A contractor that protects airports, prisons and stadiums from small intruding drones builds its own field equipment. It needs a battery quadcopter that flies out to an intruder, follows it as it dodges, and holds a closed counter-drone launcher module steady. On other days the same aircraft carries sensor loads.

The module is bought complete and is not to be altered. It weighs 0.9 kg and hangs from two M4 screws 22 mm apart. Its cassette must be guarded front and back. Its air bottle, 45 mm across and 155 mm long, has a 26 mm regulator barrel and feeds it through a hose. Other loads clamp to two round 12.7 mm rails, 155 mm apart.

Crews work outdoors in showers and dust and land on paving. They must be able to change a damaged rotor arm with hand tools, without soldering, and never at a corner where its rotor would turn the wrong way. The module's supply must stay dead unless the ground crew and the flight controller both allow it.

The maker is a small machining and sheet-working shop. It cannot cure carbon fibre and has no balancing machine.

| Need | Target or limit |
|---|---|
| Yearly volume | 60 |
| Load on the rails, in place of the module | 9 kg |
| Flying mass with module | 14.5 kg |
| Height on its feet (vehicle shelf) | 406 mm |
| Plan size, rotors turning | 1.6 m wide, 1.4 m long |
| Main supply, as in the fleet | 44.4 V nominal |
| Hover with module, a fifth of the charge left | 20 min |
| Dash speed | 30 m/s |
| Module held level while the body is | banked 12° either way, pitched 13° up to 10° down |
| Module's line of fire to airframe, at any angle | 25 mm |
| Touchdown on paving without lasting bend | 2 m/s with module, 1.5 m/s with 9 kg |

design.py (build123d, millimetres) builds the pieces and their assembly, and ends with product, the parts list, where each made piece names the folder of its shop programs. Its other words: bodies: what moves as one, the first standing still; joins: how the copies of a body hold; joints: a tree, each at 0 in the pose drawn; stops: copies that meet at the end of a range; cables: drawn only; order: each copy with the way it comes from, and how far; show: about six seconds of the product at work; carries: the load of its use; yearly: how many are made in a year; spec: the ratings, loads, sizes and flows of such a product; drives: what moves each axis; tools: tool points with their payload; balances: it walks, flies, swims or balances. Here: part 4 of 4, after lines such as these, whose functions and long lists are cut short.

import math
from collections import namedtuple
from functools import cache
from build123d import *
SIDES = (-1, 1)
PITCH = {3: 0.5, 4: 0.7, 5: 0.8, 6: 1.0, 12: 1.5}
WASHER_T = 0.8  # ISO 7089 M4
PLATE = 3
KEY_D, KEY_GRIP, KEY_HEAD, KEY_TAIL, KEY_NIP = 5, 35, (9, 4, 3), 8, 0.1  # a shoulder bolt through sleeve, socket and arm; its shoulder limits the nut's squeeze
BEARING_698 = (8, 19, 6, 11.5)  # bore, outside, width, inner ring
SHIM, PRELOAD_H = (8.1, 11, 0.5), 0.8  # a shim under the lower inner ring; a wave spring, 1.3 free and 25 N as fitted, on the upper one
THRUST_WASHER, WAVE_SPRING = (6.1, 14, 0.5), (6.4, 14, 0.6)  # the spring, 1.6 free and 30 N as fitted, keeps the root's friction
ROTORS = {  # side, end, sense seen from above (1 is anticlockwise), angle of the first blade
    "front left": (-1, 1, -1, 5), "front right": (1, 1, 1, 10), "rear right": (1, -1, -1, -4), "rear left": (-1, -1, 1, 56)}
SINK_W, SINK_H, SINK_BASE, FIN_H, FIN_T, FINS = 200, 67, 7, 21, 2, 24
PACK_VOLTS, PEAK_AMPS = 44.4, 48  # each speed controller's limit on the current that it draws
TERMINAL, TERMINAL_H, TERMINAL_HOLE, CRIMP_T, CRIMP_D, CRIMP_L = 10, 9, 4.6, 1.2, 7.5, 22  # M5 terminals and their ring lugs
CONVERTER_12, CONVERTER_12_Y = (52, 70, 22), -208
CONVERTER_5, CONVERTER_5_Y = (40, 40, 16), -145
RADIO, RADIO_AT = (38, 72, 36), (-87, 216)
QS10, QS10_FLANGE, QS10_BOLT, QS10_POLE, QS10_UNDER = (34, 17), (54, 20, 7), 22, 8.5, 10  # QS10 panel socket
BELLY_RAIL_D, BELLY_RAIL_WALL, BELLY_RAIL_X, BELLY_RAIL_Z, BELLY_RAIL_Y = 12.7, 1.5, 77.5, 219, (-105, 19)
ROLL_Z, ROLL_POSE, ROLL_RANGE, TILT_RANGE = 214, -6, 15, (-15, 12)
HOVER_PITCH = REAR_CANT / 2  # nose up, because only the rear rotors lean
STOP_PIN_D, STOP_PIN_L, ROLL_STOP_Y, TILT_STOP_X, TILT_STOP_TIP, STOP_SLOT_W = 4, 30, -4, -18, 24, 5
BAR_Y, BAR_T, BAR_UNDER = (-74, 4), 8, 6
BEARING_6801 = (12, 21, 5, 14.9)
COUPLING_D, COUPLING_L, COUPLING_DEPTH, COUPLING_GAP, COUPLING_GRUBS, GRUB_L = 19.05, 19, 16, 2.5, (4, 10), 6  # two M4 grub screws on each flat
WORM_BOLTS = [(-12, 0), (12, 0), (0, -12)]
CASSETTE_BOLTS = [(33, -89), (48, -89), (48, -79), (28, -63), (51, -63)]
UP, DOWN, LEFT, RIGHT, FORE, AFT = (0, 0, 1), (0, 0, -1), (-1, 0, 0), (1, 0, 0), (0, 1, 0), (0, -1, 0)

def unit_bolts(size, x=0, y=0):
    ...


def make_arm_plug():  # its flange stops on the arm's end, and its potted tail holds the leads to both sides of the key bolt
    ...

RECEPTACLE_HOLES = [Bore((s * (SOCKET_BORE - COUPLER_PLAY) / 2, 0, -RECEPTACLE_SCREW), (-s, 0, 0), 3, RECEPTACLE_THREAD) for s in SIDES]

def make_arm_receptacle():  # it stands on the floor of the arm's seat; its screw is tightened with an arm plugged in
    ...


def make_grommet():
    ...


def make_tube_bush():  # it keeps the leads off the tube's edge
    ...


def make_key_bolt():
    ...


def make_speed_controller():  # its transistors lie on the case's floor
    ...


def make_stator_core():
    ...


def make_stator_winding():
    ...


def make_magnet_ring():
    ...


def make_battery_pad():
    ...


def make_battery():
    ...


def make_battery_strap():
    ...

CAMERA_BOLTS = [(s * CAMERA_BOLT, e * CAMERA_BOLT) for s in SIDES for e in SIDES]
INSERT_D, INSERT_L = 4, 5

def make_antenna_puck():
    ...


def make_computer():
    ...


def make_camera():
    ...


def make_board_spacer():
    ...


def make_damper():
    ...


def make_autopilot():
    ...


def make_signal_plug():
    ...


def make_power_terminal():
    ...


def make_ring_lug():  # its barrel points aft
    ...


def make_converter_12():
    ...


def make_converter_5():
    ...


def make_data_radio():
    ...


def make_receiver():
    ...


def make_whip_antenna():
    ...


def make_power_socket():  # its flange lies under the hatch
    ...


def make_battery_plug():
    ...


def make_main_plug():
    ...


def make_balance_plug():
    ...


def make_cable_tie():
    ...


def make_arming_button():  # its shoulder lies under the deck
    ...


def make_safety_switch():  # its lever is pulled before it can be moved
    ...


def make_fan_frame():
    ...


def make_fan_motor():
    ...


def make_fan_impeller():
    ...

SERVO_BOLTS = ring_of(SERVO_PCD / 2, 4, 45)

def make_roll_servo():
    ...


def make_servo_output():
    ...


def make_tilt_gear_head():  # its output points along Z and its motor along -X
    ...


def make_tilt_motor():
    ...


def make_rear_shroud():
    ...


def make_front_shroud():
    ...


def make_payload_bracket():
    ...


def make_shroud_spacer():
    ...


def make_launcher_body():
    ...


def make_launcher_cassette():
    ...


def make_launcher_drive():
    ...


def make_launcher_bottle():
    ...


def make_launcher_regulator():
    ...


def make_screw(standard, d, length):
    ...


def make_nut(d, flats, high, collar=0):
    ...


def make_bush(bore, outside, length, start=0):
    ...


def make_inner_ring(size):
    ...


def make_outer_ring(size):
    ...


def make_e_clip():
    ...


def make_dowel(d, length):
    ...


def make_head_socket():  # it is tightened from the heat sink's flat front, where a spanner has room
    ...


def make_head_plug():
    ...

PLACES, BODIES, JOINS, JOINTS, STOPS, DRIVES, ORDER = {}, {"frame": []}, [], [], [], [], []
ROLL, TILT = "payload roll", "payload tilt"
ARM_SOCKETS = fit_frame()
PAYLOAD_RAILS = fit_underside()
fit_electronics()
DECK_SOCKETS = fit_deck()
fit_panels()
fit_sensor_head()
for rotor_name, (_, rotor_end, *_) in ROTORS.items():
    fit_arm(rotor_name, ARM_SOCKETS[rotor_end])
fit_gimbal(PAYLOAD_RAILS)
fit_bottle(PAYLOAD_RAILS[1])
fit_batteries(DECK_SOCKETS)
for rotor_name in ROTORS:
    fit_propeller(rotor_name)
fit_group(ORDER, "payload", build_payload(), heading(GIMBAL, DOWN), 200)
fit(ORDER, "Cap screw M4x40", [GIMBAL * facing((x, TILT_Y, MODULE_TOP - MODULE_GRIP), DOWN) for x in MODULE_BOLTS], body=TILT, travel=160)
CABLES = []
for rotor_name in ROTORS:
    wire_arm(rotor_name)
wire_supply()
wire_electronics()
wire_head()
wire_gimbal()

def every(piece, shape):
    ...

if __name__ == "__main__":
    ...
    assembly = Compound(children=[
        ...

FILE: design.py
        *every("Rear shroud", make_rear_shroud()),  # Rear shroud
        *every("Front shroud", make_front_shroud()),  # Front shroud
        *every("Payload bracket", make_payload_bracket()),  # Payload bracket
        *every("Shroud spacer", make_shroud_spacer()),  # Shroud spacer
        *every("Stator core", make_stator_core()),  # Stator core
        *every("Stator winding", make_stator_winding()),  # Stator winding
        *every("Magnet ring", make_magnet_ring()),  # Magnet ring
        *every("Speed controller", make_speed_controller()),  # Speed controller
        *every("Battery", make_battery()),  # Battery
        *every("Battery pad", make_battery_pad()),  # Battery pad
        *every("Tube bush", make_tube_bush()),  # Tube bush
        *every("Grommet", make_grommet()),  # Grommet
        *every("Battery strap", make_battery_strap()),  # Battery strap
        *every("Power socket", make_power_socket()),  # Power socket
        *every("Battery plug", make_battery_plug()),  # Battery plug
        *every("Main plug", make_main_plug()),  # Main plug
        *every("Balance plug", make_balance_plug()),  # Balance plug
        *every("Cable tie", make_cable_tie()),  # Cable tie
        *every("Antenna puck", make_antenna_puck()),  # Antenna puck
        *every("Computer", make_computer()),  # Computer
        *every("Camera", make_camera()),  # Camera
        *every("Autopilot", make_autopilot()),  # Autopilot
        *every("Damper", make_damper()),  # Damper
        *every("Board spacer", make_board_spacer()),  # Board spacer
        *every("Converter 12 V", make_converter_12()),  # Converter 12 V
        *every("Converter 5 V", make_converter_5()),  # Converter 5 V
        *every("Data radio", make_data_radio()),  # Data radio
        *every("Receiver", make_receiver()),  # Receiver
        *every("Whip antenna", make_whip_antenna()),  # Whip antenna
        *every("Fan frame", make_fan_frame()),  # Fan frame
        *every("Fan motor", make_fan_motor()),  # Fan motor
        *every("Fan impeller", make_fan_impeller()),  # Fan impeller
        *every("Roll servo", make_roll_servo()),  # Roll servo
        *every("Roll output", make_servo_output()),  # Roll output
        *every("Tilt gear head", make_tilt_gear_head()),  # Tilt gear head
        *every("Tilt motor", make_tilt_motor()),  # Tilt motor
        *every("Tilt output", make_servo_output()),  # Tilt output
        *every("Launcher body", make_launcher_body()),  # Launcher body
        *every("Launcher cassette", make_launcher_cassette()),  # Launcher cassette
        *every("Launcher drive", make_launcher_drive()),  # Launcher drive
        *every("Launcher regulator", make_launcher_regulator()),  # Launcher regulator
        *every("Launcher bottle", make_launcher_bottle()),  # Launcher bottle
        *every("Arming button", make_arming_button()),  # Arming button
        *every("Safety switch", make_safety_switch()),  # Safety switch
        *every("Head socket", make_head_socket()),  # Head socket
        *every("Head plug", make_head_plug()),  # Head plug
        *every("Signal plug", make_signal_plug()),  # Signal plug
        *every("Arm plug", make_arm_plug()),  # Arm plug
        *every("Arm receptacle", make_arm_receptacle()),  # Arm receptacle
        *every("Power terminal", make_power_terminal()),  # Power terminal
        *every("Ring lug", make_ring_lug()),  # Ring lug
        *every("Shim", make_bush(*SHIM)),  # Shim
        *every("Preload spring", make_bush(*SHIM[:2], PRELOAD_H)),  # Preload spring
        *every("Thrust washer", make_bush(*THRUST_WASHER)),  # Thrust washer
        *every("Blade spring", make_bush(*WAVE_SPRING)),  # Blade spring
        *every("Washer M4", make_bush(4.3, 9, WASHER_T)),  # Washer M4
        *every("Dowel 3x8", make_dowel(3, 8)),  # Dowel 3x8
        *every("Dowel 4x12", make_dowel(4, 12)),  # Dowel 4x12
        *every("Dowel 4x20", make_dowel(4, 20)),  # Dowel 4x20
        *every("Dowel 4x30", make_dowel(STOP_PIN_D, STOP_PIN_L)),  # Dowel 4x30
        *every("E-clip", make_e_clip()),  # E-clip
        *every("Insert", make_bush(3, INSERT_D, INSERT_L, -INSERT_L)),  # Insert
        *every("Lock nut M3", make_nut(3, 5.5, 2.4, 1.6)),  # Lock nut M3
        *every("Lock nut M4", make_nut(4, 7, 3.2, 1.8)),  # Lock nut M4
        *every("Thin nut M6", make_nut(6, 10, 3)),  # Thin nut M6
        *every("Bearing 698 inner ring", make_inner_ring(BEARING_698)),  # Bearing 698 inner ring
        *every("Bearing 698 outer ring", make_outer_ring(BEARING_698)),  # Bearing 698 outer ring
        *every("Bearing 6801 inner ring", make_inner_ring(BEARING_6801)),  # Bearing 6801 inner ring
        *every("Bearing 6801 outer ring", make_outer_ring(BEARING_6801)),  # Bearing 6801 outer ring
        *every("Button screw M3x6", make_screw("ISO7380", 3, 6)),  # Button screw M3x6
        *every("Button screw M3x8", make_screw("ISO7380", 3, 8)),  # Button screw M3x8
        *every("Button screw M3x10", make_screw("ISO7380", 3, 10)),  # Button screw M3x10
        *every("Button screw M3x12", make_screw("ISO7380", 3, 12)),  # Button screw M3x12
        *every("Button screw M3x16", make_screw("ISO7380", 3, 16)),  # Button screw M3x16
        *every("Button screw M3x18", make_screw("ISO7380", 3, 18)),  # Button screw M3x18
        *every("Button screw M3x20", make_screw("ISO7380", 3, 20)),  # Button screw M3x20
        *every("Button screw M3x25", make_screw("ISO7380", 3, 25)),  # Button screw M3x25
        *every("Button screw M3x30", make_screw("ISO7380", 3, 30)),  # Button screw M3x30
        *every("Key bolt", make_key_bolt()),  # Key bolt
        *every("Button screw M4x12", make_screw("ISO7380", 4, 12)),  # Button screw M4x12
        *every("Button screw M4x16", make_screw("ISO7380", 4, 16)),  # Button screw M4x16
        *every("Button screw M4x20", make_screw("ISO7380", 4, 20)),  # Button screw M4x20
        *every("Button screw M4x40", make_screw("ISO7380", 4, 40)),  # Button screw M4x40
        *every("Button screw M5x8", make_screw("ISO7380", 5, 8)),  # Button screw M5x8
        *every("Cap screw M3x12", make_screw("ISO4762", 3, 12)),  # Cap screw M3x12
        *every("Cap screw M3x16", make_screw("ISO4762", 3, 16)),  # Cap screw M3x16
        *every("Cap screw M4x10", make_screw("ISO4762", 4, 10)),  # Cap screw M4x10
        *every("Cap screw M4x16", make_screw("ISO4762", 4, 16)),  # Cap screw M4x16
        *every("Cap screw M4x40", make_screw("ISO4762", 4, 40)),  # Cap screw M4x40
        *every("Countersunk screw M3x10", make_screw("ISO10642", 3, 10)),  # Countersunk screw M3x10
        *every("Grub screw M4x6", make_screw("ISO4026", 4, GRUB_L)),  # Grub screw M4x6
        *every("Grub screw M3x10", make_screw("ISO4026", 3, 10)),  # Grub screw M3x10
    ])

LAMINATE, ALLOY, HARD_ALLOY = "phenolic laminate", "aluminium 6061-T6", "aluminium 7075-T6"
CARBON, BLACK, GREY, BRIGHT = "#2b2d31 plastic", "#26292f anodised aluminium", "#5d636b anodised aluminium", "aluminium"
STATOR = "wound frameless outrunner motor stator 62 x 15, 44 V 170 rpm/V 2.2 kW"
FAN_UNIT = "fan 35 x 10 with brushless motor, 12 V 1 W"
ROLL_UNIT = "servo actuator 36 mm, 12 V 30 W, planetary 100:1, with encoder and driver"
TILT_UNIT = "right-angle worm servo actuator 33 mm, 12 V 30 W, with encoder and driver"
MOTOR_BEARING = "sealed ball bearing 698-2RS, 8 x 19 x 6"
GIMBAL_BEARING = "sealed ball bearing 6801-2RS, 12 x 21 x 5"
LAUNCHER = "closed launcher module, as supplied"
BOTTLE_UNIT = "air bottle with regulator and gauge, as supplied"
SCREW_STANDARDS = {"Cap": "ISO4762", "Button": "ISO7380", "Countersunk": "ISO10642", "Grub": "ISO4026"}


def made(pieces):
    return {name: {"folder": name.lower().replace(" ", "_"), "material": material, "finish": finish} for name, (material, finish) in pieces.items()}


def bought(name, finish, grams, material=None, **more):
    return {"bought": name, "finish": finish, "grams": grams, **({"material": material} if material else {}), **more}


def tapped(points, along, depth, d=3):
    return [{"male": False, "d": d, "pitch": PITCH[d], "from": list(p), "to": [a + depth * b for a, b in zip(p, along)]} for p in points]


def stud(length, d=6):
    return [{"male": True, "d": d, "pitch": PITCH[d], "from": [0, 0, 0], "to": [0, 0, length]}]


def unit_threads(size):
    return tapped([(x, y, 0) for x, y in unit_bolts(size)], UP, 7)


def spin(turns):
    return {**{name + " rotor": 360 * turns * sense for name, (_, _, sense, _) in ROTORS.items()}, "left fan": 360 * turns, "right fan": 360 * turns}


product = {
    "name": "Counter-drone quadcopter",
    "yearly": 60,
    "pieces": {
        **made({
            "Lower plate": (LAMINATE, CARBON),
            "Upper plate": (LAMINATE, CARBON),
            "Power hatch": (LAMINATE, CARBON),
            "Autopilot hatch": (LAMINATE, CARBON),
            "Fan panel": (LAMINATE, "#4a4d52 plastic"),
            "Nose panel": (LAMINATE, CARBON),
            "Side sheet": ("aluminium 5052-H32", BLACK),
            "Corner post": (ALLOY, GREY),
            "Standoff": (ALLOY, BLACK),
            "Side brace": (ALLOY, BLACK),
            "Root clamp": (ALLOY, BLACK),
            "Arm socket": (ALLOY, BLACK),
            "Arm tube": (ALLOY, BLACK),
            "Key sleeve": (ALLOY, BLACK),
            "Pinch collar": (ALLOY, BLACK),
            "Saddle": (ALLOY, GREY),
            "Saddle cap": (ALLOY, BLACK),
            "Motor plate": (ALLOY, GREY),
            "Controller case": (ALLOY, BLACK),
            "Motor base": (ALLOY, BRIGHT),
            "Motor bell": (HARD_ALLOY, BRIGHT),
            "Flux ring": ("free-cutting steel 11SMnPb30", "black paint"),
            "Motor shaft": ("stainless steel 420", "stainless steel"),
            "Hub plate": (HARD_ALLOY, GREY),
            "Hub spacer": (HARD_ALLOY, BLACK),
            "Blade bush": ("stainless steel 303", "stainless steel"),
            "Anticlockwise blade": ("PA6-GF30", CARBON),
            "Clockwise blade": ("PA6-GF30", CARBON),
            "Leg bow": (HARD_ALLOY, BLACK),
            "Rear leg block": (ALLOY, BLACK),
            "Front leg block": (ALLOY, BLACK),
            "Foot": ("rubber EPDM", "black rubber"),
            "Foot sole": ("HDPE", "black plastic"),
            "Cross rail": (ALLOY, GREY),
            "Top rail": (ALLOY, GREY),
            "Crush sleeve": (ALLOY, BRIGHT),
            "Rail stand": (ALLOY, BLACK),
            "Battery hanger": (ALLOY, BLACK),
            "Battery tray": (LAMINATE, CARBON),
            "Heat sink": (ALLOY, BLACK),
            "Head bracket": (ALLOY, BRIGHT),
            "Sensor housing": ("ASA", "black plastic"),
            "Visor": ("aluminium 5052-H32", BLACK),
            "Antenna post": (ALLOY, BLACK),
            "Power board": ("FR4", "green plastic"),
            "Autopilot tray": (LAMINATE, CARBON),
            "Rail lug": (ALLOY, BLACK),
            "Payload rail": (ALLOY, BLACK),
            "Motor bar": (ALLOY, BLACK),
            "Bearing bar": (ALLOY, BLACK),
            "Rail jaw": (ALLOY, BLACK),
            "Bottle hanger": (ALLOY, BLACK),
            "Roll shaft": (HARD_ALLOY, BRIGHT),
            "Tilt shaft": (HARD_ALLOY, BRIGHT),
            "Yoke beam": (ALLOY, BLACK),
            "Motor arm": (ALLOY, BLACK),
            "Bearing arm": (ALLOY, BLACK),
            "Rear shroud": (LAMINATE, "#4a4d52 plastic"),
            "Front shroud": (LAMINATE, CARBON),
            "Payload bracket": (LAMINATE, CARBON),
            "Shroud spacer": (ALLOY, GREY),
        }),
        "Stator core": bought(STATOR, "dark grey steel", 156, "electrical steel M270-35A"),
        "Stator winding": bought(STATOR, "copper", 78, "copper"),
        "Magnet ring": bought("28-pole neodymium magnet ring 66.6 x 15", "nickel", 42),
        "Speed controller": bought("sensorless brushless speed controller 12S 80 A with current limit and governor, potted board", "green plastic", 40),
        "Battery": bought("lithium polymer pack 6S 22.2 V 16 Ah 15C with protection and thermistor", "#2b2d33 plastic", 1950),
        "Battery pad": bought("self-adhesive silicone anti-slip pad 1.5 mm", "black rubber", 17, "silicone"),
        "Inlet filter": bought("self-adhesive reticulated foam filter 6 mm", "black fabric", 2),
        "Tube bush": bought("ribbed open-ended insert for 25.4 x 1.2 tube", "black plastic", 1, "LDPE"),
        "Grommet": bought("rubber grommet for an 8 mm hole", "black rubber", 0.3, "rubber EPDM"),
        "Battery strap": bought("hook-and-loop webbing strap 25 mm", "black fabric", 8, "fabric"),
        "Power socket": bought("QS10-S anti-spark panel socket, 180 A, 300 A peak", "black plastic", 24, threads=tapped([(s * QS10_BOLT, 0, 0) for s in SIDES], DOWN, QS10_FLANGE[2])),
        "Battery plug": bought("QS10 plug", "black plastic", 18),
        "Main plug": bought("QS10 loop plug, the main switch", "red plastic", 26),
        "Balance plug": bought("7-way XH balance plug", "white plastic", 1),
        "Cable tie": bought("cable tie 3.6 mm", "white plastic", 0.3, "PA6"),
        "Antenna puck": bought("GNSS antenna with compass 5 V", "#2b2d33 plastic", 25, threads=tapped([(0, 0, 0)], UP, 9)),
        "Computer": bought("computer module on its carrier board 12 V 20 W", "green plastic", 110),
        "Camera": bought("machine vision camera 29 x 29 with lens, 5 V", "black plastic", 50, threads=tapped([(x, y, 0) for x, y in CAMERA_BOLTS], UP, 7)),
        "Autopilot": bought("autopilot with duplicate inertial sensors and barometer 5 V", "orange plastic", 70),
        "Damper": bought("silicone ball damper for 6 mm holes", "blue rubber", 1, "silicone"),
        "Board spacer": bought("nylon spacer 6 x 3.2 x 6", "white plastic", 0.2, "PA6"),
        "Converter 12 V": bought("DC converter 18-100 V to 12 V 10 A", BRIGHT, 110, threads=unit_threads(CONVERTER_12)),
        "Converter 5 V": bought("DC converter 18-100 V to 5 V 5 A", BRIGHT, 40, threads=unit_threads(CONVERTER_5)),
        "Data radio": bought("data radio 12 V 6 W", "#8fa9c8 paint", 110, threads=unit_threads(RADIO)),
        "Receiver": bought("safety pilot's receiver 5 V", "#e8553c plastic", 18),
        "Whip antenna": bought("whip antenna on an M6 bulkhead stud", "black rubber", 12, threads=stud(9)),
        "Fan frame": bought(FAN_UNIT, "#4a4d52 plastic", 4),
        "Fan motor": bought(FAN_UNIT, "white plastic", 4),
        "Fan impeller": bought(FAN_UNIT, "black plastic", 2),
        "Roll servo": bought(ROLL_UNIT, BLACK, 170, threads=tapped([(x, y, 0) for x, y in SERVO_BOLTS], DOWN, 6)),
        "Roll output": bought(ROLL_UNIT, "steel", 12),
        "Tilt gear head": bought(TILT_UNIT, BRIGHT, 130, threads=tapped([(x, y, 0) for x, y in WORM_BOLTS], DOWN, 7)),
        "Tilt motor": bought(TILT_UNIT, "black plastic", 60),
        "Tilt output": bought(TILT_UNIT, "steel", 12),
        "Launcher body": bought(LAUNCHER, BLACK, 560),
        "Launcher cassette": bought(LAUNCHER, "#6f7a86 plastic", 260, threads=tapped([(x, PLATE, z) for x, z in CASSETTE_BOLTS], FORE, 8)),
        "Launcher drive": bought(LAUNCHER, "steel", 90),
        "Launcher regulator": bought(BOTTLE_UNIT, GREY, 120),
        "Launcher bottle": bought(BOTTLE_UNIT, "chrome", 300),
        "Arming button": bought("push button switch 30 V 1 A with an M6 bush", "red plastic", 5, threads=stud(8)),
        "Safety switch": bought("locking toggle switch 60 V 3 A with an M6 bush", "steel", 7, threads=stud(8)),
        "Head socket": bought("sealed M12 push-pull panel socket, coded", "nickel", 10, threads=stud(SINK_BASE + 1, 12)),
        "Head plug": bought("M12 push-pull plug, coded", "black plastic", 12),
        "Signal plug": bought("keyed latching signal plug, 1.25 pitch", "white plastic", 0.3),
        "Arm plug": bought("keyed blind-mate arm plug, 2 x 60 A and 4 signal contacts", "black plastic", 10),
        "Arm receptacle": bought("keyed blind-mate arm receptacle, 2 x 60 A and 4 signal contacts", "black plastic", 10,
                                 threads=[t for h in RECEPTACLE_HOLES for t in tapped([h.at], h.along, h.depth)]),
        "Key bolt": bought("socket shoulder bolt 5 x 35 with an M4 thread", "stainless steel", 8, "stainless steel 303",
                           threads=[{"male": True, "d": 4, "pitch": PITCH[4], "from": [0, 0, -KEY_GRIP], "to": [0, 0, -KEY_GRIP - KEY_TAIL]}]),
        "Power terminal": bought("solder-in power terminal M5, 250 A", "tin", 6, "brass C360", threads=tapped([(0, 0, TERMINAL_H)], DOWN, TERMINAL_H - 0.5, 5)),
        "Ring lug": bought("crimp ring lug 8 AWG M5", "tin", 4, "copper"),
        "Shim": bought("shim ring 8 x 11 x 0.5", "steel", 0.2, "spring steel"),
        "Preload spring": bought("bearing preload wave spring 8 x 11, 1.3 free", "steel", 0.1, "stainless spring steel 301"),
        "Thrust washer": bought("acetal thrust washer 6 x 14 x 0.5", "white plastic", 0.1, "acetal (POM)"),
        "Blade spring": bought("light wave spring 6.4 x 14, 30 N/mm, 1.6 free", "steel", 0.2, "stainless spring steel 301"),
        "Washer M4": {"bought": "ISO7089 M4"},
        **{f"Dowel {size}": {"bought": f"ISO2338 {size}"} for size in ("3x8", "4x12", "4x20")},
        "Dowel 4x30": bought("hardened and ground dowel pin ISO 8734 4 m6 x 30", "steel", 3, "bearing steel 100Cr6"),  # the gimbal's stop pins
        "E-clip": {"bought": "DIN6799 6"},
        "Insert": {"bought": "INSERT M3x5"},
        "Lock nut M3": {"bought": "ISO10511 M3"},
        "Lock nut M4": {"bought": "ISO10511 M4"},
        "Thin nut M6": {"bought": "ISO4035 M6"},
        "Bearing 698 inner ring": bought(MOTOR_BEARING, "steel", 2, "bearing steel 100Cr6"),
        "Bearing 698 outer ring": bought(MOTOR_BEARING, "steel", 5, "bearing steel 100Cr6"),
        "Bearing 6801 inner ring": bought(GIMBAL_BEARING, "steel", 2, "bearing steel 100Cr6"),
        "Bearing 6801 outer ring": bought(GIMBAL_BEARING, "steel", 4, "bearing steel 100Cr6"),
        **{name: {"bought": f"{SCREW_STANDARDS[name.split()[0]]} {name.split()[2]}"} for name in PLACES if " screw " in name},
    },
    "bodies": BODIES,
    "joins": JOINS,
    "joints": JOINTS,
    "stops": STOPS,
    "drives": DRIVES,
    "balances": True,
    # The rated 9 kg hang on the rails, in place of gimbal and launcher; the gimbal carries only the launcher.
    "tools": [{"on": "Payload rail-1", "at": [0, sum(BAR_Y) / 2, BELLY_RAIL_Z], "payload_kg": 9}],
    "carries": [{"on": PAYLOAD_RAILS, "newtons": 88}],
    # 44.4 V: two 6S packs on keyed plugs, in series through the main plug, 8 AWG to the power board's M5 terminals. Hover takes 47 A, or 79 A with
    #   the rated 9 kg. Each speed controller is set to draw 48 A at most, for 10 s, and is governed to 5700 rpm, so the bus carries 197 A at most.
    #   A 60 A fuse, an XT60 socket, a 12 AWG pair and the arm's plug feed each controller; three 14 AWG phases run to its motor (34 A, 55 A peak).
    #   A 58 V blade fuse, which breaks 1000 A, feeds each converter and the payload's 2 A outlet. That outlet is live only while the safety
    #   switch on the deck is shut and the autopilot drives its enable line high: a dead autopilot or an open or grounded lead leaves it off.
    # 12 V, 10 A, from the large converter: roll servo and, chained to it, tilt servo (2.5 A each, encoders and drivers inside),
    #   computer (1.7 A, which feeds both cameras), data radio (0.5 A) and two fans (0.1 A each).
    # 5 V, 5 A, from the small converter: autopilot, and through it the receiver and the satellite antenna.
    # The autopilot's twelve sockets: four arms (throttle and telemetry), power board (volts, amps, payload enable), 5 V, gimbal bus (roll servo
    #   and, chained to it, tilt servo), the launcher's bus, computer, receiver, satellite antenna and arming button.
    #   The teal network lead joins computer and data radio.
    # Stops: the arming button and the receiver's motor cut stop all throttles; pulling the main plug kills every rail.
    # The plugs on the board and on the small units, and the ties and sleeving that bundle the leads, are left off
    "cables": CABLES,
    "order": ORDER,
    "show": [
        {"move": spin(2), "seconds": 1},
        {"move": {**spin(5), ROLL: -ROLL_POSE, TILT: -HOVER_PITCH}, "seconds": 1, "steady": True},
        {"move": {**spin(9), ROLL: ROLL_RANGE - ROLL_POSE, TILT: TILT_RANGE[1]}, "seconds": 1.3, "steady": True},
        {"move": {**spin(14), ROLL: -ROLL_RANGE - ROLL_POSE, TILT: TILT_RANGE[0]}, "seconds": 1.6, "steady": True},
        {"move": {**spin(18), ROLL: 0, TILT: 0}, "seconds": 1.2, "steady": True},
    ],
    "spec": {
        "size": [None, None, 406],
        "grams": 14500,
        "volts": PACK_VOLTS,
    },
}
